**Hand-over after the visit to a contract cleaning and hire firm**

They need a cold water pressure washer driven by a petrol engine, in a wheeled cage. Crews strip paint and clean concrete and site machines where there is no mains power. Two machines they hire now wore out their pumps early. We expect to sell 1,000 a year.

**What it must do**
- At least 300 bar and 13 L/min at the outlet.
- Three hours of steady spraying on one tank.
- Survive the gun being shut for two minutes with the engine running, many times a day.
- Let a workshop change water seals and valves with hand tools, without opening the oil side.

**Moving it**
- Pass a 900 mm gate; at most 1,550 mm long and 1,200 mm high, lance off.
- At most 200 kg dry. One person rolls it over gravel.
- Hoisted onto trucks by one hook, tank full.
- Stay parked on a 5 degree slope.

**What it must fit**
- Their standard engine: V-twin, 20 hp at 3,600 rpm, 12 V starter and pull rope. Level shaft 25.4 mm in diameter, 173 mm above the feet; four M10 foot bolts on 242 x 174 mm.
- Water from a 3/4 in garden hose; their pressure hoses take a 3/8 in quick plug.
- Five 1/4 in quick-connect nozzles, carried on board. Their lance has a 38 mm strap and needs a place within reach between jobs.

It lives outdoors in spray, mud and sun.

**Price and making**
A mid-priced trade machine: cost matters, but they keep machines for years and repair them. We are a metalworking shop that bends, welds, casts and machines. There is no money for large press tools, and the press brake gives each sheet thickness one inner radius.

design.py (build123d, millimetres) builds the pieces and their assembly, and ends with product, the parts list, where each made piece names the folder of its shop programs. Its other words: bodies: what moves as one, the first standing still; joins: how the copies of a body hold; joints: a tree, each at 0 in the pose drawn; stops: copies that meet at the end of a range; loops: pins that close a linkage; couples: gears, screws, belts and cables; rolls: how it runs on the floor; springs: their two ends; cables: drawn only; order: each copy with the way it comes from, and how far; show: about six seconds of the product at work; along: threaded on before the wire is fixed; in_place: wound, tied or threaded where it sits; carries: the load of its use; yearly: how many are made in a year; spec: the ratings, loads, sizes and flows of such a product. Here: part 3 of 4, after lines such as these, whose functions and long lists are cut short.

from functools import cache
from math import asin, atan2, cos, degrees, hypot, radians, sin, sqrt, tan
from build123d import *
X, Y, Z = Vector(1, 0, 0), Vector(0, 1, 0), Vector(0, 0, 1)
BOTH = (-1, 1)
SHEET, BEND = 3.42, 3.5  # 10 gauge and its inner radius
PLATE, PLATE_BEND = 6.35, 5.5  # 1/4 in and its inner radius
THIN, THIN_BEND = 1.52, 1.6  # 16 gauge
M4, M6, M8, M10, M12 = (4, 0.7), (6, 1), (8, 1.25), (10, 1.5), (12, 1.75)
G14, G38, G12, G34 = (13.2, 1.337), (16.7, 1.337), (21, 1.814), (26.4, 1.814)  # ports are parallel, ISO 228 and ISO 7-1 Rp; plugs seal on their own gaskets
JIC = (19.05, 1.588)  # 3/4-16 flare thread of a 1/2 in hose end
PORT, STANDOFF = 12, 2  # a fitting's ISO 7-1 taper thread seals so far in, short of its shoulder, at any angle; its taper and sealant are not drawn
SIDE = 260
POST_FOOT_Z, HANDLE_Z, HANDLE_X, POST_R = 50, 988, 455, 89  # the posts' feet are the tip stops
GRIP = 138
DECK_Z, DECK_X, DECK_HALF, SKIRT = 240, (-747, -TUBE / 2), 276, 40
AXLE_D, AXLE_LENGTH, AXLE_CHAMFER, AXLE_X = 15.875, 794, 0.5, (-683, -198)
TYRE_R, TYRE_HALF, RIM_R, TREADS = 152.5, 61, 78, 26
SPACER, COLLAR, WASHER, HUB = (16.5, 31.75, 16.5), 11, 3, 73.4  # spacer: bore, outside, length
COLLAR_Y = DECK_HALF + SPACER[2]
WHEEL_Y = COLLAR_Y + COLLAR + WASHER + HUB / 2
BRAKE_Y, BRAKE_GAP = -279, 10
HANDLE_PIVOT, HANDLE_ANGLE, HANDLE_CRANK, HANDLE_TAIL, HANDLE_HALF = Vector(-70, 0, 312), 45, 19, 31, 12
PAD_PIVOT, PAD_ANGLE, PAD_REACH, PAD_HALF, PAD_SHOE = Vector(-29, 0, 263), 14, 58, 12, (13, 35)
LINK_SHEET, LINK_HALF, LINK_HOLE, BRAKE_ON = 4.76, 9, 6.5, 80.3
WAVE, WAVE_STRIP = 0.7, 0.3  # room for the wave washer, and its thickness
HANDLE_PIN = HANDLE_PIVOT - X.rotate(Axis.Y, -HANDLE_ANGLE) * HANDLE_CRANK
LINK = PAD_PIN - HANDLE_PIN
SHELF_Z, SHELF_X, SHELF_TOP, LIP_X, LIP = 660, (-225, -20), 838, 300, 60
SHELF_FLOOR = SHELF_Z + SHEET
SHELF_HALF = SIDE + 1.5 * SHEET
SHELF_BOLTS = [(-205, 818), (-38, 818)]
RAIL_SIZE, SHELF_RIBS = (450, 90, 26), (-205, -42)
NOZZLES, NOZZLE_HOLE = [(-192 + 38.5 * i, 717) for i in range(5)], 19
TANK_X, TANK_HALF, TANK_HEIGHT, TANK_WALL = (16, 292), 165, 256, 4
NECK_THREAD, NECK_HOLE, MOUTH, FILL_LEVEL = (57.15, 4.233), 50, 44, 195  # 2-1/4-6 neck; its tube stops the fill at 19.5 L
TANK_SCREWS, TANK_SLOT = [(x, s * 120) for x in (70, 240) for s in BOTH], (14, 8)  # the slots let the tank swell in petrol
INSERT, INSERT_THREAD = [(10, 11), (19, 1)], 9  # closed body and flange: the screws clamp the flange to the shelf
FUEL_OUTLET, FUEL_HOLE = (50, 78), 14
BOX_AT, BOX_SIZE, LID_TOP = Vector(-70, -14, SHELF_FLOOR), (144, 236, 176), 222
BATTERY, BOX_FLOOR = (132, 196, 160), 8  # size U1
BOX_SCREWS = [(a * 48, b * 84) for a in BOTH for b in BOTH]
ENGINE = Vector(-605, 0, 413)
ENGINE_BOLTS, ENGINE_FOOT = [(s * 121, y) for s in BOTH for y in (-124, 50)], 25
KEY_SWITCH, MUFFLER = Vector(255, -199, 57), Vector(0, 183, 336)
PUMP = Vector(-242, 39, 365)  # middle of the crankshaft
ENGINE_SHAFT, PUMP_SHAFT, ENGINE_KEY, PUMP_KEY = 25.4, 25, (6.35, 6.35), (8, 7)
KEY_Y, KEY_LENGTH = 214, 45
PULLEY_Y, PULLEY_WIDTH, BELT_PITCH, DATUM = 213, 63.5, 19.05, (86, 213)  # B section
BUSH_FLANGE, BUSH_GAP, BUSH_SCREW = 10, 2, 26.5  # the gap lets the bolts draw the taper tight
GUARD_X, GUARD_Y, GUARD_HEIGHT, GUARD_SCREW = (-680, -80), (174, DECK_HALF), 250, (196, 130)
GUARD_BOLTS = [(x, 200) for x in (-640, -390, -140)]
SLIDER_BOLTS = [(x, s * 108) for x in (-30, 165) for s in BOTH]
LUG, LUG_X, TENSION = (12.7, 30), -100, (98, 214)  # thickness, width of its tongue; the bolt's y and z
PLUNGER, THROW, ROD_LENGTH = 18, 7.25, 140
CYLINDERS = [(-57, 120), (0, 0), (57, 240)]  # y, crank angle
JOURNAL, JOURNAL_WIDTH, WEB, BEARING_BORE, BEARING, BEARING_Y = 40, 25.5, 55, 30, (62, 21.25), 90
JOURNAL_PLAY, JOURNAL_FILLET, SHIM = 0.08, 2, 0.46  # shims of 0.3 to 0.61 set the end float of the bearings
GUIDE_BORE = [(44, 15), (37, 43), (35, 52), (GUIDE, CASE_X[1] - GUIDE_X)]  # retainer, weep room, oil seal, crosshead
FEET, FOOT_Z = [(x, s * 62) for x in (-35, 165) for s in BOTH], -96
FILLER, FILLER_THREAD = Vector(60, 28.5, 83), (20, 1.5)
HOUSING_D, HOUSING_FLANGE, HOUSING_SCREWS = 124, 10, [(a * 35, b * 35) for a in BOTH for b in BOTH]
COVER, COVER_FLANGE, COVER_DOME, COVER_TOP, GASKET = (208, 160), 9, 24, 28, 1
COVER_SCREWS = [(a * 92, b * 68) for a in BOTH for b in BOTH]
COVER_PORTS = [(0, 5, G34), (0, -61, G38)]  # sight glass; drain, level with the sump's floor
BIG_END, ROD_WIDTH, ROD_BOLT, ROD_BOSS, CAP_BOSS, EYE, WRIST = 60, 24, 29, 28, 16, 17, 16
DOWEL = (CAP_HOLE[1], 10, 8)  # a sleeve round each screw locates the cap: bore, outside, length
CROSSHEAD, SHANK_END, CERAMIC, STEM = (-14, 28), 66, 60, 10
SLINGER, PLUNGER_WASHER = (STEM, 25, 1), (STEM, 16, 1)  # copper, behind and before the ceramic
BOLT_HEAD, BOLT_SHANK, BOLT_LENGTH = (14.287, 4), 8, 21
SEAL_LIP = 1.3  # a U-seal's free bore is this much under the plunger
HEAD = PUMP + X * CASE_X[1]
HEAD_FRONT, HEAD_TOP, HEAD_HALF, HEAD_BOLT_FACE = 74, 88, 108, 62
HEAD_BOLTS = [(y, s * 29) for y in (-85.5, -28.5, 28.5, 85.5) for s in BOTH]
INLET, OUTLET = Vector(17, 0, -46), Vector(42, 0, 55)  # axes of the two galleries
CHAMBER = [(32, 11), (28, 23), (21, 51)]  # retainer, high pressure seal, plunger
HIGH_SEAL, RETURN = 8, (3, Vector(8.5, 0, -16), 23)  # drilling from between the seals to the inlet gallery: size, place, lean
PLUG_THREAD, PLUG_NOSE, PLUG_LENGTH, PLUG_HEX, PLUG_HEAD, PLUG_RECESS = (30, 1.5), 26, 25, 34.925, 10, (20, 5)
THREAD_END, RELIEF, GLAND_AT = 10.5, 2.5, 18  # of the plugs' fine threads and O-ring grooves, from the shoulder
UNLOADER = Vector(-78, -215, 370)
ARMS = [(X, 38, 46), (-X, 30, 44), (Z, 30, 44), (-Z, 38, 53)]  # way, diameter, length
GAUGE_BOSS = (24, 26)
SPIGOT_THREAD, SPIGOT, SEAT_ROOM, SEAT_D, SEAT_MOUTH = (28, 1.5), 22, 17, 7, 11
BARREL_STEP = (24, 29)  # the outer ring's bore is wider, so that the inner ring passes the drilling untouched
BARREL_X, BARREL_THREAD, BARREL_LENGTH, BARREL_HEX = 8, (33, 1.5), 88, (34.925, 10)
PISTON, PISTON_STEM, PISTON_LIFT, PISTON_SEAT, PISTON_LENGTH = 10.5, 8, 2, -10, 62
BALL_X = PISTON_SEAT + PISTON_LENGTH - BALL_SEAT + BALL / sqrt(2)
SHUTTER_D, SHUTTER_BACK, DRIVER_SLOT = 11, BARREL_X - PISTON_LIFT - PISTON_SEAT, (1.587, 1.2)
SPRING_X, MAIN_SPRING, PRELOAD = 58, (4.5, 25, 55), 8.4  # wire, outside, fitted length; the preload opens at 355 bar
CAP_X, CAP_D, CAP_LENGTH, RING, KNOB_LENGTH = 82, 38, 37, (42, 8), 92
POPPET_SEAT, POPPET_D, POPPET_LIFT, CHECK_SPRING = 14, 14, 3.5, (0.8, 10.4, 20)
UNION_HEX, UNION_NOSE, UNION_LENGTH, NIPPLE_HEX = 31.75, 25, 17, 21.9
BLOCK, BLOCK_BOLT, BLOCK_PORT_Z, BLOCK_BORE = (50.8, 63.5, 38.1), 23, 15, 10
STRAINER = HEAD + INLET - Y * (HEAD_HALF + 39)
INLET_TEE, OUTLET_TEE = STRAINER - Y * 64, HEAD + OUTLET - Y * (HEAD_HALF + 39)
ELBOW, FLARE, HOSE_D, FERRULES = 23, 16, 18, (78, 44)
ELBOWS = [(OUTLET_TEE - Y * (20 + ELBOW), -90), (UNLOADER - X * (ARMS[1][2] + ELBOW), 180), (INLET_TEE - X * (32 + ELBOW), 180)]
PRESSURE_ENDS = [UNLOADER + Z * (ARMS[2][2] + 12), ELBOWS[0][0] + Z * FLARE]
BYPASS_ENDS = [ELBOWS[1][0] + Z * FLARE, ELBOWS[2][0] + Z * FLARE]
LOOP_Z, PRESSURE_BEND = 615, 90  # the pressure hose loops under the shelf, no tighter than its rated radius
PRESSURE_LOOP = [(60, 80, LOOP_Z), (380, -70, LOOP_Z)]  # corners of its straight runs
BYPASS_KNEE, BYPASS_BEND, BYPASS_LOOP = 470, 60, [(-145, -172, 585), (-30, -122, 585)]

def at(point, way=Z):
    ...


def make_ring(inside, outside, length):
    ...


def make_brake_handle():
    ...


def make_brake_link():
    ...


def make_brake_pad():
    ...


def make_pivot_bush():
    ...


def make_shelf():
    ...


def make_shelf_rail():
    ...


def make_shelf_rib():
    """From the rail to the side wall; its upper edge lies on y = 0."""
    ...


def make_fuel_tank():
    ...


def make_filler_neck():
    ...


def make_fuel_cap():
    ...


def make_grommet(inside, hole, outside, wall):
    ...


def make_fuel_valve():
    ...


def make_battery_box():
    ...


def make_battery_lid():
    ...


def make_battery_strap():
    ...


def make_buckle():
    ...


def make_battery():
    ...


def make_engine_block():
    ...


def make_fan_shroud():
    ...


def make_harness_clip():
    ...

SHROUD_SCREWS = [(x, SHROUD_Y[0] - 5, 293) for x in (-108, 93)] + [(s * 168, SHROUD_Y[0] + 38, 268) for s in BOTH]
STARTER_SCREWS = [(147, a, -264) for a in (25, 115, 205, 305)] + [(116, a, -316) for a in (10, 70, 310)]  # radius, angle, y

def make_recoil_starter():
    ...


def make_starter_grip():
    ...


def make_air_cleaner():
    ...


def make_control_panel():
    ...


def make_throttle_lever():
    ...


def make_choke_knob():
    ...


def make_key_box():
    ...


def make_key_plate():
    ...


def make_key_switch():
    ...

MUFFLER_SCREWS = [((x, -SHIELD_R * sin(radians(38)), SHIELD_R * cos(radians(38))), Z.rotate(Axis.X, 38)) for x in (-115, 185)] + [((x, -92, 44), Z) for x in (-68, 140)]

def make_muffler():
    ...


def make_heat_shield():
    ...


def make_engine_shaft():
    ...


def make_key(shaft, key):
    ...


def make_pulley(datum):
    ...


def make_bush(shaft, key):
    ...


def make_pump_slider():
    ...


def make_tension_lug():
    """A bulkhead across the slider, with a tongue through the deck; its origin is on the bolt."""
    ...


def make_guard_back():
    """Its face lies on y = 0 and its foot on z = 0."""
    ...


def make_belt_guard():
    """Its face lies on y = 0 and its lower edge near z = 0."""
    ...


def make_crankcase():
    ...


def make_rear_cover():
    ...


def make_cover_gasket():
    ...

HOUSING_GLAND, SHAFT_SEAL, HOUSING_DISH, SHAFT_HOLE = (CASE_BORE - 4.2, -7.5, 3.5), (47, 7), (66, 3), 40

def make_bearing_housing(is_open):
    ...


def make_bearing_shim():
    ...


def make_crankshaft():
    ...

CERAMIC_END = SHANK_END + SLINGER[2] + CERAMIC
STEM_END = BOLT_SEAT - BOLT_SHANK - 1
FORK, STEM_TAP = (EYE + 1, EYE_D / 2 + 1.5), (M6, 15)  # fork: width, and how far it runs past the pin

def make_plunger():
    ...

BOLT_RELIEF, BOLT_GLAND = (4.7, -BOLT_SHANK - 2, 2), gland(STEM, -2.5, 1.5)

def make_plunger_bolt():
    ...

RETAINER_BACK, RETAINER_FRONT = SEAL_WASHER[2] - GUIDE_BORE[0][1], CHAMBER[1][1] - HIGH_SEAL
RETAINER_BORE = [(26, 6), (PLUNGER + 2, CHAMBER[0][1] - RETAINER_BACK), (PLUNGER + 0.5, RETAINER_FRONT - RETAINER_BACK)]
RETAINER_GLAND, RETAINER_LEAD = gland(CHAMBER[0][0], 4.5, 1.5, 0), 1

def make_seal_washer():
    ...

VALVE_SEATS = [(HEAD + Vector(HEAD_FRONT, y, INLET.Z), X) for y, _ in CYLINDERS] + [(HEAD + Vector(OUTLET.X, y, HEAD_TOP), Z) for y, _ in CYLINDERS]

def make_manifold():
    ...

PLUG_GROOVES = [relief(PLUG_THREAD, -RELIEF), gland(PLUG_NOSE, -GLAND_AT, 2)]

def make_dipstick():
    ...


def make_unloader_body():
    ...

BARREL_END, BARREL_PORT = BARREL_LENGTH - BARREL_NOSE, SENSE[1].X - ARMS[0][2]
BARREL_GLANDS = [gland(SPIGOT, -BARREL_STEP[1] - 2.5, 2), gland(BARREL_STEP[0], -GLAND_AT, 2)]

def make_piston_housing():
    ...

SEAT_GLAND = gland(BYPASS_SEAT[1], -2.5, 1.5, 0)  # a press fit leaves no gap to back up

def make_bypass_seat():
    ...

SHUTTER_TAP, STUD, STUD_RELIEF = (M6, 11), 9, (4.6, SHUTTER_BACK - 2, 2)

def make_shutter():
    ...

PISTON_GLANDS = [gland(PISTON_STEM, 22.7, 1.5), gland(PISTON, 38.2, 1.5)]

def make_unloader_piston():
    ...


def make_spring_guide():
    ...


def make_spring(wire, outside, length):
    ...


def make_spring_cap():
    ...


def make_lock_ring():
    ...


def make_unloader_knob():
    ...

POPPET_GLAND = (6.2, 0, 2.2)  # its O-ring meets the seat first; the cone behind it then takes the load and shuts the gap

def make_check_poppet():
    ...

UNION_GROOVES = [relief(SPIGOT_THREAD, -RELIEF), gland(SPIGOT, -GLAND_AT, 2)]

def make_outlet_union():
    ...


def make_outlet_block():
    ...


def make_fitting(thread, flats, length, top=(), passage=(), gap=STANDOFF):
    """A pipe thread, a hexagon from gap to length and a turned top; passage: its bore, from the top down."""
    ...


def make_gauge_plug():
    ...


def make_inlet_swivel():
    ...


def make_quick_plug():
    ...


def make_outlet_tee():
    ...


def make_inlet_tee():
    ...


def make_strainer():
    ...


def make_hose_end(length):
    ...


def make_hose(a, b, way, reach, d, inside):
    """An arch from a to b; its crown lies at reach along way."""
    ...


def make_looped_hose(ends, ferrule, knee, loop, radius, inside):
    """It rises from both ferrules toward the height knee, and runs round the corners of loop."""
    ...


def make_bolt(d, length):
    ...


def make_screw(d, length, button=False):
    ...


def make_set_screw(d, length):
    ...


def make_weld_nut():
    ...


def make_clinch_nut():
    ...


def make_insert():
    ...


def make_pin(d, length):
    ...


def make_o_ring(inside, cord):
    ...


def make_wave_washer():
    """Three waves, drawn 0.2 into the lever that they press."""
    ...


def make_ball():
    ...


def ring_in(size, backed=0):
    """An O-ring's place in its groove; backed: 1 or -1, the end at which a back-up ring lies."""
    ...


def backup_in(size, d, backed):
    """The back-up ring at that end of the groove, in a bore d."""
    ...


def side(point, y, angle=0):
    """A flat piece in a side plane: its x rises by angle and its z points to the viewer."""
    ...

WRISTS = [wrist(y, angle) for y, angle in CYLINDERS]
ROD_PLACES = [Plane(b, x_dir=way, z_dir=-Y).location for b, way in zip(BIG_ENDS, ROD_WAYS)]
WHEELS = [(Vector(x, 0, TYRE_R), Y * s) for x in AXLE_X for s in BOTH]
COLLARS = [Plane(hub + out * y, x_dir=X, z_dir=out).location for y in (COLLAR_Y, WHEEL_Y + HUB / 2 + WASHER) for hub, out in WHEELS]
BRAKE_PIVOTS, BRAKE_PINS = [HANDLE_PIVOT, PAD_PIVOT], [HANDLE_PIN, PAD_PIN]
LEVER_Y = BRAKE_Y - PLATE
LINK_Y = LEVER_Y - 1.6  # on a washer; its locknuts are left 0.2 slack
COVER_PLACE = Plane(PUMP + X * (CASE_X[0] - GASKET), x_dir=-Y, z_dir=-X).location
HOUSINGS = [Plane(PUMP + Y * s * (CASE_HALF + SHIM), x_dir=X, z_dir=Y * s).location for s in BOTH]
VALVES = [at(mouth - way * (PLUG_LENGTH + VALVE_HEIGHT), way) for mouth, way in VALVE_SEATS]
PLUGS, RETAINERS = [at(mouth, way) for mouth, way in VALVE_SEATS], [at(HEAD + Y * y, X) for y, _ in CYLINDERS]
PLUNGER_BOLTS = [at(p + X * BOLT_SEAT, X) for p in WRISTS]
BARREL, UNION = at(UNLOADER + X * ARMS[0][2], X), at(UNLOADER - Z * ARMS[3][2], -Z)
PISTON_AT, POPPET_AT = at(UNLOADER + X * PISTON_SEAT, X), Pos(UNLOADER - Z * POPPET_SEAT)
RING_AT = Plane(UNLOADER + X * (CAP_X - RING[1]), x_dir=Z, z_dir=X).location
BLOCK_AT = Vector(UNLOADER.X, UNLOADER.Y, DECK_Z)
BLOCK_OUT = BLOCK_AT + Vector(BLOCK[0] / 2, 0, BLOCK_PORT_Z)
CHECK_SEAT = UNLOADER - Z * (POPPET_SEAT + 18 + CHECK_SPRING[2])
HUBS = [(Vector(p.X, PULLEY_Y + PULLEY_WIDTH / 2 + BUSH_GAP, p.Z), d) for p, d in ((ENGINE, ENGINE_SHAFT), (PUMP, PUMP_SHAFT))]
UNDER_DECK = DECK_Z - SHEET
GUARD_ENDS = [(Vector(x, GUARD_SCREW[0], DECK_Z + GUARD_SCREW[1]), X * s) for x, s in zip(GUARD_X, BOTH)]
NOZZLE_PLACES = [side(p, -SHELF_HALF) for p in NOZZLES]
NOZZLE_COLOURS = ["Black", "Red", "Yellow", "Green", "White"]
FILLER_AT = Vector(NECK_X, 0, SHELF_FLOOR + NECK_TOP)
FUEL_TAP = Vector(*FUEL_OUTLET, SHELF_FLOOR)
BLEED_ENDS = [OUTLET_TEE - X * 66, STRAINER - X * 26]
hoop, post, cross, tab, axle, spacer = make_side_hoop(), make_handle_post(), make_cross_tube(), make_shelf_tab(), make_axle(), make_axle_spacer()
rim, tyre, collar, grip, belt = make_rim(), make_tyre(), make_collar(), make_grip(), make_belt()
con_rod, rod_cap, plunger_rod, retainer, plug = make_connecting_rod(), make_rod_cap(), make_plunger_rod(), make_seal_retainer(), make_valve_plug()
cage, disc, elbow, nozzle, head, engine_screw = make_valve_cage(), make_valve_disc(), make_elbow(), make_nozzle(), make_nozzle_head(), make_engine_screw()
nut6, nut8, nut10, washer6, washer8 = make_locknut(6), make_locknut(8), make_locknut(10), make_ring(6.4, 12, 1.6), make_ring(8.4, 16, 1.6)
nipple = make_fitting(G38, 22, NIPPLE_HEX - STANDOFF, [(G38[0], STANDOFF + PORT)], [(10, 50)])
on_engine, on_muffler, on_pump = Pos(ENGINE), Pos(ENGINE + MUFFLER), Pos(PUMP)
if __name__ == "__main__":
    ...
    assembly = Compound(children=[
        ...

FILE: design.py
        *[at((HANDLE_X + 5 - GRIP, s * SIDE, HANDLE_Z), X) * grip for s in BOTH],  # Grip
        *[at((x, 0, TYRE_R), Y) * axle for x in AXLE_X],  # Axle
        *[at(hub + out * DECK_HALF, out) * spacer for hub, out in WHEELS],  # Axle spacer
        *[place * collar for place in COLLARS],  # Collar
        *[place * at((AXLE_D / 2 + 6, 0, COLLAR / 2), X) * make_set_screw(6, 6) for place in COLLARS],  # Collar screw
        *[at(hub + out * y, out) * make_ring(17, 30, WASHER) for y in (COLLAR_Y + COLLAR, WHEEL_Y + HUB / 2) for hub, out in WHEELS],  # Wheel washer
        *[Plane(hub + out * WHEEL_Y, x_dir=X, z_dir=out).location * rim for hub, out in WHEELS],  # Rim
        *[Plane(hub + out * WHEEL_Y, x_dir=X, z_dir=out).location * tyre for hub, out in WHEELS],  # Tyre
        side(tuple(HANDLE_PIVOT), BRAKE_Y, HANDLE_ANGLE) * make_brake_handle(),  # Brake handle
        side(tuple(PAD_PIVOT), BRAKE_Y, PAD_ANGLE) * make_brake_pad(),  # Brake pad
        side(tuple(HANDLE_PIN), LINK_Y, degrees(atan2(LINK.Z, LINK.X))) * make_brake_link(),  # Brake link
        *[at(p + Y * (BRAKE_Y + BRAKE_GAP), -Y) * make_pivot_bush() for p in BRAKE_PIVOTS],  # Pivot bush
        *[at(p + Y * (BRAKE_Y + WAVE), -Y) * make_wave_washer() for p in BRAKE_PIVOTS],  # Wave washer
        at(HANDLE_PIVOT + Y * LEVER_Y, -Y) * washer8,  # Handle washer
        at(PAD_PIVOT + Y * LEVER_Y, -Y) * make_ring(8.4, 24, 2),  # Pad washer

        *[at(p + Y * (LEVER_Y - t), -Y) * make_screw(8, 35, True) for p, t in zip(BRAKE_PIVOTS, (1.6, 2))],  # Pivot screw
        *[at(p + Y * (BRAKE_Y + BRAKE_GAP + PLATE), Y) * nut8 for p in BRAKE_PIVOTS],  # Pivot nut
        *[at(p + Y * (LINK_Y - LINK_SHEET - 0.2), -Y) * make_screw(6, 22, True) for p in BRAKE_PINS],  # Link screw
        *[at(p + Y * LINK_Y, Y) * washer6 for p in BRAKE_PINS],  # Link washer
        *[at(p + Y * BRAKE_Y, Y) * nut6 for p in BRAKE_PINS],  # Link nut
        Pos(Z=SHELF_Z) * make_shelf(),  # Shelf
        Pos(SHELF_X[0] + 8, 0, SHELF_Z - RAIL_SIZE[2]) * make_shelf_rail(),  # Shelf rail
        *[Plane((x - s * PLATE / 2, 0, SHELF_Z), x_dir=Y * s, z_dir=X * s).location * make_shelf_rib() for x in SHELF_RIBS for s in BOTH],  # Shelf rib
        *[at((x, s * SHELF_HALF, z), Y * s) * washer8 for s in BOTH for x, z in SHELF_BOLTS],  # Shelf washer
        *[at((x, s * (SHELF_HALF + 1.6), z), Y * s) * make_bolt(8, 20) for s in BOTH for x, z in SHELF_BOLTS],  # Shelf bolt
        *[at((x, s * (SIDE - SHEET / 2), z), -Y * s) * nut8 for s in BOTH for x, z in SHELF_BOLTS],  # Shelf nut
        Pos(Z=SHELF_FLOOR) * make_fuel_tank(),  # Fuel tank
        Pos(FILLER_AT) * make_filler_neck(),  # Filler neck
        Pos(FILLER_AT) * make_fuel_cap(),  # Fuel cap
        Pos(FILLER_AT - Z * 0.4) * make_ring(MOUTH, NECK_THREAD[0], 2.4),  # Cap gasket
        *[at((x, y, SHELF_FLOOR), -Z) * make_insert() for x, y in TANK_SCREWS],  # Tank insert
        *[at((x, y, SHELF_Z), -Z) * make_ring(6.4, 18, 1.6) for x, y in TANK_SCREWS],  # Tank washer
        *[at((x, y, SHELF_Z - 1.6), -Z) * make_screw(6, 12, True) for x, y in TANK_SCREWS],  # Tank screw
        Pos(FUEL_TAP) * make_grommet(8.2, FUEL_HOLE, 22, TANK_WALL),  # Tank bushing
        Pos(FUEL_TAP) * make_fuel_valve(),  # Fuel valve
        Pos(BOX_AT) * make_battery_box(),  # Battery box
        *[Pos(BOX_AT + (x, y, 4)) * make_screw(6, 16, True) for x, y in BOX_SCREWS],  # Box screw
        *[at(BOX_AT + (x, y, -SHEET), -Z) * nut6 for x, y in BOX_SCREWS],  # Box nut
        Pos(BOX_AT + Z * BOX_FLOOR) * make_battery(),  # Battery
        Pos(BOX_AT) * make_battery_lid(),  # Battery lid
        Pos(BOX_AT) * make_battery_strap(),  # Battery strap
        Pos(BOX_AT + Z * LID_TOP) * make_buckle(),  # Buckle
        *[place * Rot(X=180) * make_grommet(11.6, NOZZLE_HOLE, 27, SHEET) for place in NOZZLE_PLACES],  # Nozzle grommet
        *[place * nozzle for place in NOZZLE_PLACES],  # Nozzle
        NOZZLE_PLACES[0] * head,  # Black nozzle head
        NOZZLE_PLACES[1] * head,  # Red nozzle head
        NOZZLE_PLACES[2] * head,  # Yellow nozzle head
        NOZZLE_PLACES[3] * head,  # Green nozzle head
        NOZZLE_PLACES[4] * head,  # White nozzle head
        on_engine * make_engine_block(),  # Engine block
        on_engine * make_engine_shaft(),  # Engine shaft
        on_engine * make_fan_shroud(),  # Fan shroud
        on_engine * make_recoil_starter(),  # Recoil starter
        on_engine * at((-142, -295, -22), X) * Rot(Z=58) * make_starter_grip(),  # Starter grip
        on_engine * make_air_cleaner(),  # Air cleaner
        on_engine * make_control_panel(),  # Control panel
        on_engine * make_throttle_lever(),  # Throttle lever
        on_engine * at((72, -250, 262), -Y) * make_choke_knob(),  # Choke knob
        on_engine * make_key_box(),  # Key box
        on_engine * make_harness_clip(),  # Harness clip
        on_engine * make_key_plate(),  # Key plate
        side(tuple(ENGINE + KEY_SWITCH), KEY_SWITCH.Y) * make_key_switch(),  # Key switch
        on_muffler * make_muffler(),  # Muffler
        on_muffler * make_heat_shield(),  # Heat shield
        *[on_muffler * at(p, way) * engine_screw for p, way in MUFFLER_SCREWS],  # Engine screw
        *[on_engine * at((r * cos(radians(a)), y, r * sin(radians(a))), -Y) * engine_screw for r, a, y in STARTER_SCREWS],  # Engine screw
        *[on_engine * at(p, -Y) * engine_screw for p in SHROUD_SCREWS],  # Engine screw
        *[at((ENGINE.X + x, y, UNDER_DECK), -Z) * make_bolt(10, 45) for x, y in ENGINE_BOLTS],  # Engine bolt
        *[Pos(ENGINE.X + x, y, DECK_Z + ENGINE_FOOT) * make_ring(10.5, 20, 2) for x, y in ENGINE_BOLTS],  # Engine washer
        *[Pos(ENGINE.X + x, y, DECK_Z + ENGINE_FOOT + 2) * nut10 for x, y in ENGINE_BOLTS],  # Engine nut
        Pos(ENGINE + Y * KEY_Y) * make_key(ENGINE_SHAFT, ENGINE_KEY),  # Engine key
        Pos(ENGINE + Y * PULLEY_Y) * make_pulley(DATUM[0]),  # Engine pulley
        Pos(ENGINE + Y * PULLEY_Y) * make_bush(ENGINE_SHAFT, ENGINE_KEY),  # Engine bush
        Pos(PUMP.X, KEY_Y, PUMP.Z) * make_key(PUMP_SHAFT, PUMP_KEY),  # Pump key
        Pos(PUMP.X, PULLEY_Y, PUMP.Z) * make_pulley(DATUM[1]),  # Pump pulley
        Pos(PUMP.X, PULLEY_Y, PUMP.Z) * make_bush(PUMP_SHAFT, PUMP_KEY),  # Pump bush
        *[at(p + (0, BUSH_FLANGE, s * BUSH_SCREW), Y) * make_bolt(6, 20) for p, _ in HUBS for s in BOTH],  # Bush bolt
        *[at(p + (d / 2 + 12, BUSH_FLANGE / 2, 0), X) * make_set_screw(6, 12) for p, d in HUBS],  # Bush screw
        *[side(tuple(ENGINE), PULLEY_Y + i * BELT_PITCH, degrees(atan2(PUMP.Z - ENGINE.Z, PUMP.X - ENGINE.X))) * belt for i in (-1, 0, 1)],  # Belt

        Pos(0, GUARD_Y[0], DECK_Z) * make_guard_back(),  # Guard back
        Pos(0, GUARD_Y[1], DECK_Z) * make_belt_guard(),  # Belt guard
        *[Pos(x, y, DECK_Z + THIN) * make_bolt(6, 16) for x, y in GUARD_BOLTS],  # Guard bolt
        *[at((x, y, UNDER_DECK), -Z) * nut6 for x, y in GUARD_BOLTS],  # Guard nut
        *[at(p - out * 2 * THIN, -out) * make_clinch_nut() for p, out in GUARD_ENDS],  # Clinch nut
        *[at(p, out) * make_screw(6, 10, True) for p, out in GUARD_ENDS],  # Guard screw
        Pos(PUMP.X, PUMP.Y, DECK_Z) * make_pump_slider(),  # Pump slider

        Plane((LUG_X - LUG[0] / 2, *TENSION), x_dir=Y, z_dir=X).location * make_tension_lug(),  # Tension lug
        at((DECK_X[1], *TENSION), X) * make_ring(13, 24, 2.5),  # Tension washer
        at((DECK_X[1] + 2.5, *TENSION), X) * make_bolt(12, 120),  # Tension bolt
        *[at((PUMP.X + x, PUMP.Y + y, UNDER_DECK - 2), -Z) * make_bolt(8, 20) for x, y in SLIDER_BOLTS],  # Slider bolt
        *[at((PUMP.X + x, PUMP.Y + y, UNDER_DECK), -Z) * make_ring(8.4, 24, 2) for x, y in SLIDER_BOLTS],  # Slider washer
        *[Pos(PUMP.X + x, PUMP.Y + y, DECK_Z + SHEET) * make_weld_nut() for x, y in SLIDER_BOLTS],  # Slider nut
        *[at(PUMP + (x, y, FOOT_Z - SHEET), -Z) * make_bolt(10, 20) for x, y in FEET],  # Pump bolt
        on_pump * make_crankcase(),  # Crankcase
        on_pump * make_crankshaft(),  # Crankshaft
        *[at(PUMP + Y * s * BEARING_Y, Y * s) * make_ring(BEARING_BORE, 44, BEARING[1]) for s in BOTH],  # Bearing cone
        *[at(PUMP + Y * s * BEARING_Y, Y * s) * make_ring(44.1, *BEARING) for s in BOTH],  # Bearing cup
        *[place * Pos(Z=-SHIM) * make_bearing_shim() for place in HOUSINGS],  # Bearing shim
        HOUSINGS[0] * make_bearing_housing(False),  # Blind housing
        HOUSINGS[1] * make_bearing_housing(True),  # Open housing
        *[place * ring_in(HOUSING_GLAND) * make_o_ring(71.12, 2.62) for place in HOUSINGS],  # Housing O-ring
        HOUSINGS[1] * Pos(Z=HOUSING_FLANGE - SHAFT_SEAL[1]) * make_ring(BEARING_BORE, *SHAFT_SEAL),  # Shaft seal
        *[place * Pos(x, y, HOUSING_FLANGE) * make_bolt(8, 25) for place in HOUSINGS for x, y in HOUSING_SCREWS],  # Housing bolt
        COVER_PLACE * Pos(Z=-GASKET) * make_cover_gasket(),  # Cover gasket
        COVER_PLACE * make_rear_cover(),  # Rear cover
        *[COVER_PLACE * Pos(x, y, COVER_FLANGE) * make_screw(6, 25) for x, y in COVER_SCREWS],  # Cover screw
        COVER_PLACE * Pos(*COVER_PORTS[0][:2], COVER_TOP) * make_fitting(G34, 32, 8, gap=0),  # Sight glass
        COVER_PLACE * Pos(*COVER_PORTS[1][:2], COVER_TOP) * make_fitting(G38, 22, 7, gap=0),  # Drain plug
        Pos(PUMP + FILLER) * make_dipstick(),  # Dipstick
        *[place * con_rod for place in ROD_PLACES],  # Connecting rod
        *[place * Rot(Z=180) * rod_cap for place in ROD_PLACES],  # Rod cap
        *[place * at((-DOWEL[2] / 2, s * ROD_BOLT, 0), X) * make_ring(*DOWEL) for place in ROD_PLACES for s in BOTH],  # Rod dowel
        *[place * at((-CAP_BOSS, s * ROD_BOLT, 0), -X) * make_screw(8, 35) for place in ROD_PLACES for s in BOTH],  # Rod screw
        *[at(p - Y * 14, Y) * make_pin(WRIST, 28) for p in WRISTS],  # Wrist pin
        *[Pos(p) * Rot(Y=90) * plunger_rod for p in WRISTS],  # Plunger rod
        *[at(p + X * SHANK_END, X) * make_ring(*SLINGER) for p in WRISTS],  # Slinger
        *[at(p + X * (CERAMIC_END - CERAMIC), X) * make_plunger() for p in WRISTS],  # Plunger
        *[at(p + X * CERAMIC_END, X) * make_ring(*PLUNGER_WASHER) for p in WRISTS],  # Plunger washer
        *[place * make_plunger_bolt() for place in PLUNGER_BOLTS],  # Plunger bolt
        *[place * ring_in(BOLT_GLAND, -1) * make_o_ring(7.5, 1.5) for place in PLUNGER_BOLTS],  # Plunger O-ring
        *[place * backup_in(BOLT_GLAND, STEM, -1) for place in PLUNGER_BOLTS],  # Plunger back-up ring
        *[at(HEAD + (-GUIDE_BORE[2][1], y, 0), X) * make_ring(PLUNGER, GUIDE_BORE[2][0], 7) for y, _ in CYLINDERS],  # Oil seal
        *[at(HEAD + (-GUIDE_BORE[0][1], y, 0), X) * make_seal_washer() for y, _ in CYLINDERS],  # Seal washer
        *[place * retainer for place in RETAINERS],  # Seal retainer
        *[place * ring_in(RETAINER_GLAND) * make_o_ring(29, 1.5) for place in RETAINERS],  # Retainer O-ring
        *[place * Pos(Z=RETAINER_BACK) * make_ring(PLUNGER - SEAL_LIP, *RETAINER_BORE[0]) for place in RETAINERS],  # Low pressure seal
        *[place * Pos(Z=RETAINER_FRONT) * make_ring(PLUNGER - SEAL_LIP, CHAMBER[1][0], HIGH_SEAL) for place in RETAINERS],  # High pressure seal
        Pos(HEAD) * make_manifold(),  # Manifold
        *[at(HEAD + (HEAD_BOLT_FACE, y, z), X) * make_screw(10, 80) for y, z in HEAD_BOLTS],  # Manifold screw
        *[place * cage for place in VALVES],  # Valve cage
        *[place * disc for place in VALVES],  # Valve disc
        *[place * plug for place in PLUGS],  # Valve plug
        *[place * ring_in(PLUG_GROOVES[1], 1) * make_o_ring(22.5, 2) for place in PLUGS],  # Plug O-ring
        *[place * backup_in(PLUG_GROOVES[1], PLUG_NOSE, 1) for place in PLUGS],  # Plug back-up ring
        at(HEAD + OUTLET + Y * HEAD_HALF, Y) * make_fitting(G38, 24, 14, [(22, 30), (14, 8)]),  # Relief valve
        at(HEAD + INLET + Y * HEAD_HALF, Y) * make_fitting(G12, 25, 14, [(24, 24), (9, 12)]),  # Pump protector
        at(HEAD + INLET - Y * HEAD_HALF, -Y) * make_fitting(G12, 24, 10 - STANDOFF, [(G12[0], STANDOFF + PORT)], [(14, 40)]),  # Inlet nipple
        Pos(STRAINER) * make_strainer(),  # Strainer
        Pos(INLET_TEE) * make_inlet_tee(),  # Inlet tee
        at(INLET_TEE + X * 32, X) * make_inlet_swivel(),  # Inlet swivel
        Pos(OUTLET_TEE) * make_outlet_tee(),  # Outlet tee
        at(OUTLET_TEE - X * 22, -X) * make_fitting(G38, 22, 10, [(20, 24), (24, 8), (8, 16)], [(5, 30)]),  # Easy-start valve
        make_hose(*BLEED_ENDS, -X, 102, 13, 7.5),  # Bleed hose
        *[Pos(p) * Rot(Z=turn) * elbow for p, turn in ELBOWS],  # Elbow
        Pos(UNLOADER + Z * ARMS[2][2]) * make_fitting(G38, 24, 12, [(JIC[0], 14)], [(10, 40)]),  # Flare nipple
        *[Pos(p) * make_hose_end(FERRULES[0]) for p in PRESSURE_ENDS],  # Pressure hose end
        make_looped_hose(PRESSURE_ENDS, FERRULES[0], LOOP_Z, PRESSURE_LOOP, PRESSURE_BEND, 9.5),  # Pressure hose
        *[Pos(p) * make_hose_end(FERRULES[1]) for p in BYPASS_ENDS],  # Bypass hose end
        make_looped_hose(BYPASS_ENDS, FERRULES[1], BYPASS_KNEE, BYPASS_LOOP, BYPASS_BEND, 12),  # Bypass hose
        Pos(BLOCK_AT) * make_outlet_block(),  # Outlet block
        *[Pos(BLOCK_AT + (0, s * BLOCK_BOLT, BLOCK[2])) * make_bolt(8, 55) for s in BOTH],  # Block bolt
        *[at(BLOCK_AT + (0, s * BLOCK_BOLT, -SHEET), -Z) * nut8 for s in BOTH],  # Block nut
        *[place * nipple for place in (Pos(BLOCK_AT + Z * BLOCK[2]), at(BLOCK_OUT, X))],  # Hex nipple
        at(BLOCK_OUT + X * NIPPLE_HEX, X) * make_quick_plug(),  # Quick plug
        Pos(UNLOADER) * make_unloader_body(),  # Unloader body
        at(UNLOADER - Y * GAUGE_BOSS[1], -Y) * make_gauge_plug(),  # Gauge plug
        BARREL * make_piston_housing(),  # Piston housing
        UNION * make_outlet_union(),  # Outlet union
        BARREL * ring_in(BARREL_GLANDS[1], 1) * make_o_ring(20.5, 2),  # Barrel O-ring
        BARREL * backup_in(BARREL_GLANDS[1], BARREL_STEP[0], 1),  # Barrel back-up ring
        BARREL * ring_in(BARREL_GLANDS[0], -1) * make_o_ring(18.5, 2),  # Unloader O-ring
        UNION * ring_in(UNION_GROOVES[1], 1) * make_o_ring(18.5, 2),  # Unloader O-ring
        BARREL * backup_in(BARREL_GLANDS[0], SPIGOT, -1),  # Unloader back-up ring
        UNION * backup_in(UNION_GROOVES[1], SPIGOT, 1),  # Unloader back-up ring
        PISTON_AT * make_bypass_seat(),  # Bypass seat
        PISTON_AT * ring_in(SEAT_GLAND) * make_o_ring(12.5, 1.5),  # Seat O-ring
        PISTON_AT * make_shutter(),  # Shutter
        PISTON_AT * make_unloader_piston(),  # Unloader piston
        PISTON_AT * ring_in(PISTON_GLANDS[0], -1) * make_o_ring(5.5, 1.5),  # Stem O-ring
        PISTON_AT * backup_in(PISTON_GLANDS[0], PISTON_STEM, -1),  # Stem back-up ring
        PISTON_AT * ring_in(PISTON_GLANDS[1], 1) * make_o_ring(8, 1.5),  # Piston O-ring
        PISTON_AT * backup_in(PISTON_GLANDS[1], PISTON, 1),  # Piston back-up ring
        Pos(UNLOADER + X * BALL_X) * make_ball(),  # Thrust ball
        at(UNLOADER + X * SPRING_X, X) * make_spring_guide(),  # Spring guide
        at(UNLOADER + X * SPRING_X, X) * make_spring(*MAIN_SPRING),  # Unloader spring
        RING_AT * make_lock_ring(),  # Lock ring
        RING_AT * at((BARREL_THREAD[0] / 2 + 4, 0, RING[1] / 2), X) * make_set_screw(4, 4),  # Ring screw
        at(UNLOADER + X * CAP_X, X) * make_spring_cap(),  # Spring cap
        at(UNLOADER + X * (CAP_X + 1), X) * make_unloader_knob(),  # Unloader knob
        POPPET_AT * make_check_poppet(),  # Check poppet
        POPPET_AT * ring_in(POPPET_GLAND) * make_o_ring(6, 2),  # Poppet O-ring
        Pos(CHECK_SEAT) * make_spring(*CHECK_SPRING),  # Check spring
    ])


# ---------------------------------------------------------------- the product
GREY, BLACK, RED, BRASS, ZINC, ALLOY = "#58595b paint", "#1c1a1b plastic", "#e01f26 paint", "brass", "zinc steel", "aluminium"
MILD, FREE_BRASS, STAINLESS = "mild steel S235", "brass C360", "stainless steel 303"
MOTOR = "V-twin petrol engine 20 hp at 3600 rpm, with muffler, fused key box, 12 V starter and recoil starter"
WHEEL, NOZZLE_SET, BOX = "pneumatic wheel 12 x 5.00-6, 5/8 in bore", "set of quick-connect spray nozzles", "U1 battery box with lid and strap"
VALVE, ROLLER = "spring-loaded pump valve cartridge 26 mm", "taper roller bearing 32206"
FUEL_CAP, PATCH = "vented ratchet fuel cap 2-1/4 in", " with locking patch"
HOSE, BYPASS = "compact two-wire wash hose 3/8 in, 400 bar, bend radius 90, with crimped swivel ends", "push-on hose 1/2 in with swivel ends"


def made(material, finish, *names, **more):
    return {n: {"folder": n.lower().replace(" ", "_"), "material": material, "finish": finish, **more} for n in names}


def bought(what, finish, material, *names, **more):
    return {n: {"bought": what, "finish": finish, "material": material, **more} for n in names}


def standard(what, *names):
    return {n: {"bought": what} for n in names}


def thread(male, size, start, way, length):
    return {"male": male, "d": size[0], "pitch": size[1], "from": Vector(start), "to": Vector(start) + way * length}


def fitting(what, name, size, *more):
    """A brass fitting whose pipe thread points to -z."""
    return bought(what, BRASS, "brass", name, threads=[thread(True, size, (0, 0, 0), -Z, PORT), *more])


def each(name, *numbers):
    """Copies by number, or the first so many."""
    return [f"{name}-{i}" for i in (numbers if len(numbers) > 1 else range(1, numbers[0] + 1))]


def put(copies, way, travel, **more):
    return {"put": [copies] if isinstance(copies, str) else copies, "from": way, "travel": travel, **more}


def led(copies, *path):
    return {"put": [copies] if isinstance(copies, str) else copies, "path": path}


def group(name, first, *steps):
    return {"group": name, "steps": [{"put": [first] if isinstance(first, str) else first}, *steps]}


def hinge(name, on, place, axis, **more):
    return {"name": name, "type": "hinge", "on": on, "moves": name, "at": place, "axis": axis, **more}


def slide(name, place, axis, **more):
    return {"name": name, "type": "slide", "on": "frame", "moves": name, "at": place, "axis": axis, **more}


def screw(name, place, axis, size, **more):
    return {**hinge(name, "frame", place, axis, **more), "type": "screw", "pitch": size[1], "comes_out": True}


def wheel_steps(a, b, out):
    return [
        put(each("Axle spacer", a, b), out, 130), put(each("Collar", a, b), out, 120), put(each("Collar screw", a, b), X, 10),
        put(each("Wheel washer", a, b), out, 110),
        *[put([f"Rim-{i}", f"Tyre-{i}"], out, 140) for i in (a, b)],
        put(each("Wheel washer", a + 4, b + 4), out, 40), put(each("Collar", a + 4, b + 4), out, 40), put(each("Collar screw", a + 4, b + 4), X, 10),
    ]


THREE, SIX = (1, 2, 3), range(1, 7)
ENGINE_PARTS = [f"{n}-1" for n in ("Engine block", "Engine shaft", "Fan shroud", "Recoil starter", "Starter grip", "Air cleaner", "Control panel", "Throttle lever",
                                  "Choke knob", "Key box", "Harness clip", "Key plate", "Key switch", "Muffler", "Heat shield")] + each("Engine screw", 15)
ORIGIN = Vector(0, 0, 0)
BACKED = {"Plug": "22.5x2", "Plunger": "7.5x1.5", "Barrel": "20.5x2", "Unloader": "18.5x2", "Stem": "5.5x1.5", "Piston": "8x1.5"}  # O-rings, with and without back-up rings
PLAIN = {"Housing": "71.12x2.62", "Retainer": "29x1.5", "Seat": "12.5x1.5", "Poppet": "6x2"}
PULLEY_THREADS = [thread(False, M6, (0, PULLEY_WIDTH / 2, s * BUSH_SCREW), -Y, 16) for s in BOTH]
BUSH_THREADS = [thread(False, M6, (33, (PULLEY_WIDTH + BUSH_FLANGE) / 2 + BUSH_GAP, 0), -X, 20.5)]

product = {
    "name": "Belt-driven petrol pressure washer",
    "yearly": 1000,
    "pieces": {
        **made(MILD, GREY, "Deck", "Deck rib", "Side hoop", "Handle post", "Cross tube", "Lifting bow", "Shelf tab", "Wand bracket", "Brake gusset",
               "Shelf", "Shelf rail", "Shelf rib", "Pump slider", "Guard back", "Belt guard"),
        **made(MILD, GREY, "Tension lug", threads=[thread(False, M12, ORIGIN, Z, LUG[0])]),
        **made(MILD, "black paint", "Brake handle", "Brake link", "Brake pad"),
        **made("steel C45", ZINC, "Axle", "Pivot bush"),

        **made("acetal (POM)", "white plastic", "Axle spacer"),
        **made("HDPE", "black plastic", "Fuel tank"),
        **made("aluminium A356", "#505153 paint", "Crankcase", "Rear cover"),
        **made("aluminium 6061-T6", "#505153 paint", "Blind housing", "Open housing"),
        **made("rubber NBR", "black rubber", "Cover gasket"),
        **made("alloy steel 42CrMo4", "steel", "Crankshaft"),
        **made("aluminium A356", ALLOY, "Connecting rod", "Rod cap"),  # a silicon alloy, which runs on hardened steel
        **made("stainless steel 420", "stainless steel", "Bypass seat"),
        **made("stainless steel 420", "stainless steel", "Plunger rod", threads=[thread(False, M6, Z * STEM_END, -Z, STEM_TAP[1])]),
        **made("stainless steel 420", "stainless steel", "Plunger bolt", threads=[thread(True, M6, Z * BOLT_RELIEF[1], -Z, BOLT_LENGTH + BOLT_RELIEF[1])]),
        **made("stainless steel 420", "stainless steel", "Unloader piston", threads=[thread(True, M6, Z * STUD_RELIEF[1], -Z, STUD - STUD_RELIEF[2])]),

        **made("stainless steel 420", "stainless steel", "Shutter", threads=[thread(False, M6, Z * SHUTTER_BACK, -Z, SHUTTER_TAP[1])]),
        **made(STAINLESS, "stainless steel", "Check poppet"),
        **made(FREE_BRASS, BRASS, "Seal retainer", "Spring guide", "Outlet block"),
        **made("brass CW617N", BRASS, "Manifold", threads=[thread(False, PLUG_THREAD, mouth - HEAD, -way, 12) for mouth, way in VALVE_SEATS]),
        **made(FREE_BRASS, BRASS, "Valve plug", threads=[thread(True, PLUG_THREAD, -Z * RELIEF, -Z, THREAD_END - RELIEF)]),
        **made("brass CW617N", BRASS, "Unloader body", threads=[thread(False, SPIGOT_THREAD, way * length, -way, 12) for way, _, length in ARMS[::3]]),
        **made(FREE_BRASS, BRASS, "Piston housing", threads=[thread(True, SPIGOT_THREAD, -Z * RELIEF, -Z, THREAD_END - RELIEF), thread(True, BARREL_THREAD, Z * BARREL_END, -Z, BARREL_END - BARREL_HEX[1] - RELIEF)]),
        **made(FREE_BRASS, BRASS, "Outlet union", threads=[thread(True, SPIGOT_THREAD, -Z * RELIEF, -Z, THREAD_END - RELIEF)]),
        **made(FREE_BRASS, BRASS, "Spring cap", threads=[thread(False, BARREL_THREAD, ORIGIN, Z, 18)]),
        **made(FREE_BRASS, BRASS, "Lock ring", threads=[thread(False, BARREL_THREAD, ORIGIN, Z, RING[1])]),
        **made("spring steel", "blackened steel", "Unloader spring"),
        **made("stainless steel 304", "stainless steel", "Check spring", "Bearing shim", "Seal washer"),
        **made("PA6", BLACK, "Unloader knob"),
        **bought(MOTOR, "#c9cacc paint", "aluminium", "Engine block", grams=35000),
        **bought(MOTOR, ZINC, "steel", "Engine shaft", "Key switch", "Engine screw"),
        **bought(MOTOR, RED, "steel", "Fan shroud", "Recoil starter", "Key box", grams=2000),
        **bought(MOTOR, BLACK, "PP", "Air cleaner", grams=1200),
        **bought(MOTOR, BLACK, "PP", "Starter grip", "Control panel", "Throttle lever", "Choke knob", "Key plate", "Harness clip"),
        **bought(MOTOR, GREY, "steel", "Muffler", grams=4000),
        **bought(MOTOR, "#66676a paint", "steel", "Heat shield"),
        **bought(WHEEL, "#dcddde paint", "steel", "Rim", grams=1300),
        **bought(WHEEL, "#505153 rubber", "rubber NR", "Tyre", grams=1700),
        **bought("shaft collar 5/8 in", ZINC, "steel", "Collar", threads=[thread(False, M6, (14.3, 0, COLLAR / 2), -X, 6.3)]),
        **bought("ribbed handle grip for 1-1/4 in tube", "black rubber", "rubber EPDM", "Grip"),
        **bought("plug for 1-1/4 in tube", "black rubber", "rubber EPDM", "Post plug"),
        **bought("spin-weld filler neck 2-1/4 in with fill tube", "black plastic", "HDPE", "Filler neck", threads=[thread(True, NECK_THREAD, ORIGIN, -Z, 20)]),
        **bought(FUEL_CAP, BLACK, "PA6", "Fuel cap", threads=[thread(False, NECK_THREAD, ORIGIN, -Z, 14)]),
        **bought(FUEL_CAP, "black rubber", "rubber NBR", "Cap gasket"),
        **bought("closed-end knurled mould-in insert M6 with flange", BRASS, "brass", "Tank insert", threads=[thread(False, M6, ORIGIN, -Z, INSERT_THREAD)]),
        **bought("tank bushing", "black rubber", "rubber NBR", "Tank bushing"),
        **bought("quarter-turn fuel valve 1/4 in", BRASS, "brass", "Fuel valve"),
        **bought(BOX, "black plastic", "PP", "Battery box", "Battery lid", grams=500),
        **bought(BOX, "#e01f26 fabric", "fabric", "Battery strap"),
        **bought(BOX, BLACK, "PP", "Buckle"),
        **bought("lead-acid starter battery U1, 12 V", BLACK, "PP", "Battery", grams=8000),
        **bought("nozzle grommet", "#b8b9bb rubber", "rubber EPDM", "Nozzle grommet"),
        **bought(NOZZLE_SET, BRASS, "brass", "Nozzle"),
        **{k: v for c in NOZZLE_COLOURS for k, v in bought(NOZZLE_SET, f"{c.lower()} plastic", "PP", f"{c} nozzle head").items()},
        **bought("three-groove B pulley 3TB34", "blackened steel", "cast iron", "Engine pulley", threads=PULLEY_THREADS),
        **bought("three-groove B pulley 3BK90H", "blackened steel", "cast iron", "Pump pulley", threads=PULLEY_THREADS),
        **bought("split taper bush 1 in", "blackened steel", "cast iron", "Engine bush", threads=BUSH_THREADS),
        **bought("split taper bush 25 mm", "blackened steel", "cast iron", "Pump bush", threads=BUSH_THREADS),
        **bought("parallel key 1/4 in x 45", "steel", "steel", "Engine key"),
        **bought("parallel key 8 x 7 x 45", "steel", "steel", "Pump key"),
        **bought("V-belt BX46", "black rubber", "rubber CR", "Belt"),  # drawn smooth, without its cogs
        **bought(ROLLER, "steel", "steel", "Bearing cone", "Bearing cup"),
        **bought("radial shaft seal 30 x 47 x 7", "black rubber", "rubber NBR", "Shaft seal"),
        **bought("rod lip seal 18 x 35 x 7", "black rubber", "rubber NBR", "Oil seal"),
        **bought("U-seal 18 x 26 x 6", "black rubber", "rubber NBR", "Low pressure seal"),
        **bought("U-seal 18 x 28 x 8 with back-up ring", "black rubber", "rubber NBR", "High pressure seal"),
        **bought("ground alumina plunger 18 x 10 x 60", "white ceramic", "ceramic", "Plunger", grams=42),
        **bought("copper washer 10 x 16 x 1", "copper", "copper", "Plunger washer"), **bought("copper washer 10 x 25 x 1", "copper", "copper", "Slinger"),
        **bought("hardened dowel sleeve 10 x 8 for M8", "steel", "steel", "Rod dowel"),
        **{k: v for n, size in BACKED.items() for k, v in bought(f"scarf-cut PTFE back-up ring for O-ring {size}", "white plastic", "PTFE", f"{n} back-up ring", flexible=True).items()},
        **{f"{n} O-ring": {"bought": f"ORING {size}"} for n, size in {**BACKED, **PLAIN}.items()},
        **bought(VALVE, "stainless steel", "stainless steel", "Valve cage", "Valve disc"),
        **bought("vented oil dipstick M20 x 1.5", BLACK, "PA6", "Dipstick", threads=[thread(True, FILLER_THREAD, ORIGIN, -Z, 12)]),
        **fitting("oil sight glass G3/4 with gasket", "Sight glass", G34),
        **fitting("drain plug G3/8 with gasket", "Drain plug", G38),
        **fitting("adjustable relief valve R3/8, rated 414 bar, set to 380 bar", "Relief valve", G38),
        **fitting("thermal pump protector R1/2", "Pump protector", G12),
        **fitting("easy-start valve R3/8, 400 bar", "Easy-start valve", G38),
        **fitting("hexagon nipple R1/2", "Inlet nipple", G12, thread(True, G12, Z * 10, Z, PORT)),
        **bought("long hexagon nipple R3/8, 400 bar", BRASS, "steel", "Hex nipple", threads=[thread(True, G38, ORIGIN, -Z, PORT), thread(True, G38, Z * NIPPLE_HEX, Z, PORT)]),
        **fitting("flare nipple 1/2 in JIC x R3/8, 400 bar", "Flare nipple", G38, thread(True, JIC, Z * 12, Z, 14)),
        **fitting("inlet swivel R1/2 x 3/4 in garden hose", "Inlet swivel", G12),
        **bought("socket plug G1/4 with captive seal", BRASS, "brass", "Gauge plug", threads=[thread(True, G14, ORIGIN, -Z, 8)]),
        **bought("quick-coupling plug 3/8 in, 750 bar", BRASS, "steel", "Quick plug", threads=[thread(False, G38, ORIGIN, Z, PORT + 2)]),
        **bought("elbow 1/2 in JIC x R3/8, 400 bar", BRASS, "brass", "Elbow", threads=[thread(True, G38, -X * ELBOW, -X, PORT), thread(True, JIC, Z * FLARE, Z, 14)]),
        **bought("street tee R3/8, 400 bar", BRASS, "brass", "Outlet tee",
                 threads=[thread(True, G38, Y * 39, Y, PORT), thread(False, G38, -Y * 20, Y, PORT + 1), thread(False, G38, -X * 22, X, PORT + 1)]),
        **bought("branch tee R1/2", BRASS, "brass", "Inlet tee",
                 threads=[thread(True, G12, Y * 35, Y, PORT), thread(False, G12, X * 32, -X, PORT + 1), thread(False, G38, -X * 32, X, PORT + 1)]),
        **bought("in-line water strainer 1/2 in", BLACK, "PA6", "Strainer", threads=[thread(False, G12, Y * s * 29, -Y * s, PORT + 1) for s in BOTH]),
        **bought(HOSE, BRASS, "steel", "Pressure hose end", threads=[thread(False, JIC, ORIGIN, Z, 14)]),
        **bought(HOSE, "#6d6e71 rubber", "rubber NBR", "Pressure hose"),
        **bought(BYPASS, BRASS, "brass", "Bypass hose end", threads=[thread(False, JIC, ORIGIN, Z, 14)]),
        **bought(BYPASS, "#6d6e71 rubber", "rubber NBR", "Bypass hose"),
        **bought("push-on hose 5/16 in", "black rubber", "rubber NBR", "Bleed hose"),
        **bought("hardened dowel pin ISO 8734, 16 x 28", "steel", "steel", "Wrist pin"),
        **bought("large washer DIN 9021, 6.4", ZINC, "steel", "Tank washer"), **bought("large washer DIN 9021, 8.4", ZINC, "steel", "Pad washer", "Slider washer"),
        **bought("square weld nut DIN 928, M8", GREY, "steel", "Slider nut", threads=[thread(False, M8, ORIGIN, Z, 6.5)]),
        **bought("wave spring washer 13 x 24 x 0.3, free height 1.1", "blackened steel", "spring steel", "Wave washer", flexible=True),
        **standard("ISO4017 M6x16", "Guard bolt"), **standard("ISO4017 M6x20" + PATCH, "Bush bolt"),
        **standard("ISO4017 M8x20", "Shelf bolt"), **standard("ISO4017 M8x20" + PATCH, "Slider bolt"),
        **standard("ISO4017 M8x25" + PATCH, "Housing bolt"), **standard("ISO4017 M8x55", "Block bolt"),
        **standard("ISO4017 M10x20" + PATCH, "Pump bolt"), **standard("ISO4017 M10x45", "Engine bolt"), **standard("ISO4017 M12x120" + PATCH, "Tension bolt"),
        **standard("ISO4762 M6x25" + PATCH, "Cover screw"), **standard("ISO4762 M8x35" + PATCH, "Rod screw"),
        "Manifold screw": {"bought": "ISO4762 M10x80" + PATCH, "finish": ZINC},
        **standard("ISO7380 M6x10" + PATCH, "Guard screw"), **standard("ISO7380 M6x12" + PATCH, "Tank screw"),
        **standard("ISO7380 M6x16", "Box screw"), **standard("ISO7380 M6x22", "Link screw"), **standard("ISO7380 M8x35", "Pivot screw"),
        **standard("ISO4026 M6x6" + PATCH, "Collar screw"), **standard("ISO4026 M6x12" + PATCH, "Bush screw"), **standard("ISO4026 M4x4" + PATCH, "Ring screw"),
        **standard("ISO7040 M6", "Link nut", "Box nut", "Guard nut"),
        **standard("ISO7040 M8", "Pivot nut", "Shelf nut", "Block nut"), **standard("ISO7040 M10", "Engine nut"),
        **standard("ISO7089 M6", "Link washer"), **standard("ISO7089 M8", "Shelf washer", "Handle washer"), **standard("ISO7089 M10", "Engine washer"),
        **standard("ISO7089 M12", "Tension washer"), **standard("ISO7089 M16", "Wheel washer"),
        **standard("CLINCH M6", "Clinch nut"),
        **bought("hardened stainless ball 8 mm", "stainless steel", "stainless steel 420", "Thrust ball"),
    },
    "bodies": {
        "frame": ["Deck-1"],  # throttle, choke and starter rope stay with it, and the slider is bolted at its setting
        **{f"wheel {i}": [f"Rim-{i}", f"Tyre-{i}"] for i in range(1, 5)},
        "key": ["Key switch-1"],
        "cap": ["Fuel cap-1", "Cap gasket-1"],
        "engine": ["Engine shaft-1", "Engine key-1", "Engine bush-1", "Engine pulley-1", "Bush screw-1", *each("Bush bolt", 1, 2)],
        "crank": ["Crankshaft-1", "Pump key-1", "Pump bush-1", "Pump pulley-1", "Bush screw-2", *each("Bush bolt", 3, 4), *each("Bearing cone", 2)],
        **{f"rod {i}": [f"Connecting rod-{i}", f"Rod cap-{i}", *each("Rod screw", 2 * i - 1, 2 * i), *each("Rod dowel", 2 * i - 1, 2 * i)] for i in THREE},
        **{f"plunger {i}": [f"{n}-{i}" for n in ("Plunger rod", "Wrist pin", "Slinger", "Plunger", "Plunger washer", "Plunger bolt", "Plunger O-ring", "Plunger back-up ring")] for i in THREE},
        **{f"valve {i}": [f"Valve disc-{i}"] for i in SIX},
        # the locking compound on the shutter and the plunger bolts is not drawn
        "unloader": ["Unloader piston-1", "Shutter-1", "Stem O-ring-1", "Stem back-up ring-1", "Piston O-ring-1", "Piston back-up ring-1", "Thrust ball-1", "Spring guide-1"],
        "poppet": ["Check poppet-1", "Poppet O-ring-1"],
        "knob": ["Spring cap-1", "Unloader knob-1"],
        "brake": ["Brake handle-1", "Link screw-1", "Link washer-1", "Link nut-1"],
        "link": ["Brake link-1"],
        "pad": ["Brake pad-1", "Link screw-2", "Link washer-2", "Link nut-2"],
    },
    "joins": [
        # MIG fillet welds
        *[[f"{a}-{i}", b.format(i), "weld"] for i in (1, 2) for a, b in (
            ("Side hoop", "Deck-1"), ("Handle post", "Deck-1"), ("Side hoop", "Handle post-{}"), ("Side hoop", "Cross tube-1"), ("Side hoop", "Cross tube-2"),
            ("Handle post", "Cross tube-3"), ("Side hoop", "Lifting bow-1"), ("Shelf tab", "Side hoop-{}"))],
        ["Wand bracket-1", "Handle post-1", "weld"], ["Wand bracket-1", "Side hoop-1", "weld"], ["Brake gusset-1", "Handle post-1", "weld"], ["Brake gusset-1", "Deck-1", "weld"],
        *[[c, "Deck-1", "weld"] for c in each("Deck rib", 3)],
        *[[c, other, "weld"] for c in each("Shelf rib", 4) for other in ("Shelf-1", "Shelf rail-1")],
        ["Shelf rail-1", "Shelf-1", "weld"], ["Tension lug-1", "Pump slider-1", "weld"],
        # the other joins
        *[[c, "Pump slider-1", "weld"] for c in each("Slider nut", 4)],  # projection-welded
        *[[f"Rod dowel-{i}", f"Connecting rod-{(i + 1) // 2}", "press"] for i in SIX],
        ["Filler neck-1", "Fuel tank-1", "weld"],  # spin-welded
        *[[f"{n}-{i}", f"Handle post-{i}", "press"] for i in (1, 2) for n in ("Grip", "Post plug")],
        *[[c, "Guard back-1", "press"] for c in each("Clinch nut", 2)],
        *[[c, "Fuel tank-1", "overmould"] for c in each("Tank insert", 4)],  # bolted into the mould
        ["Tank bushing-1", "Fuel tank-1", "snap"], ["Fuel valve-1", "Tank bushing-1", "press"],
        *[[c, "Shelf-1", "snap"] for c in each("Nozzle grommet", 5)],
        *[[f"Nozzle-{i}", f"Nozzle grommet-{i}", "press"] for i in range(1, 6)],
        *[[c, "Pressure hose-1", "crimp"] for c in each("Pressure hose end", 2)],
        *[[c, "Crankshaft-1", "press"] for c in each("Bearing cone", 2)],
        ["Bearing cup-1", "Blind housing-1", "press"], ["Bearing cup-2", "Open housing-1", "press"], ["Shaft seal-1", "Open housing-1", "press"],
        *[[f"{a}-{i}", b.format(i), "press"] for i in THREE for a, b in (("Wrist pin", "Plunger rod-{}"), ("Oil seal", "Crankcase-1"))],
        ["Bleed hose-1", "Easy-start valve-1", "press"], ["Bleed hose-1", "Strainer-1", "press"],  # on barbs that are drawn plain
        ["Unloader knob-1", "Spring cap-1", "press"],
        ["Bypass seat-1", "Unloader body-1", "press"],
    ],
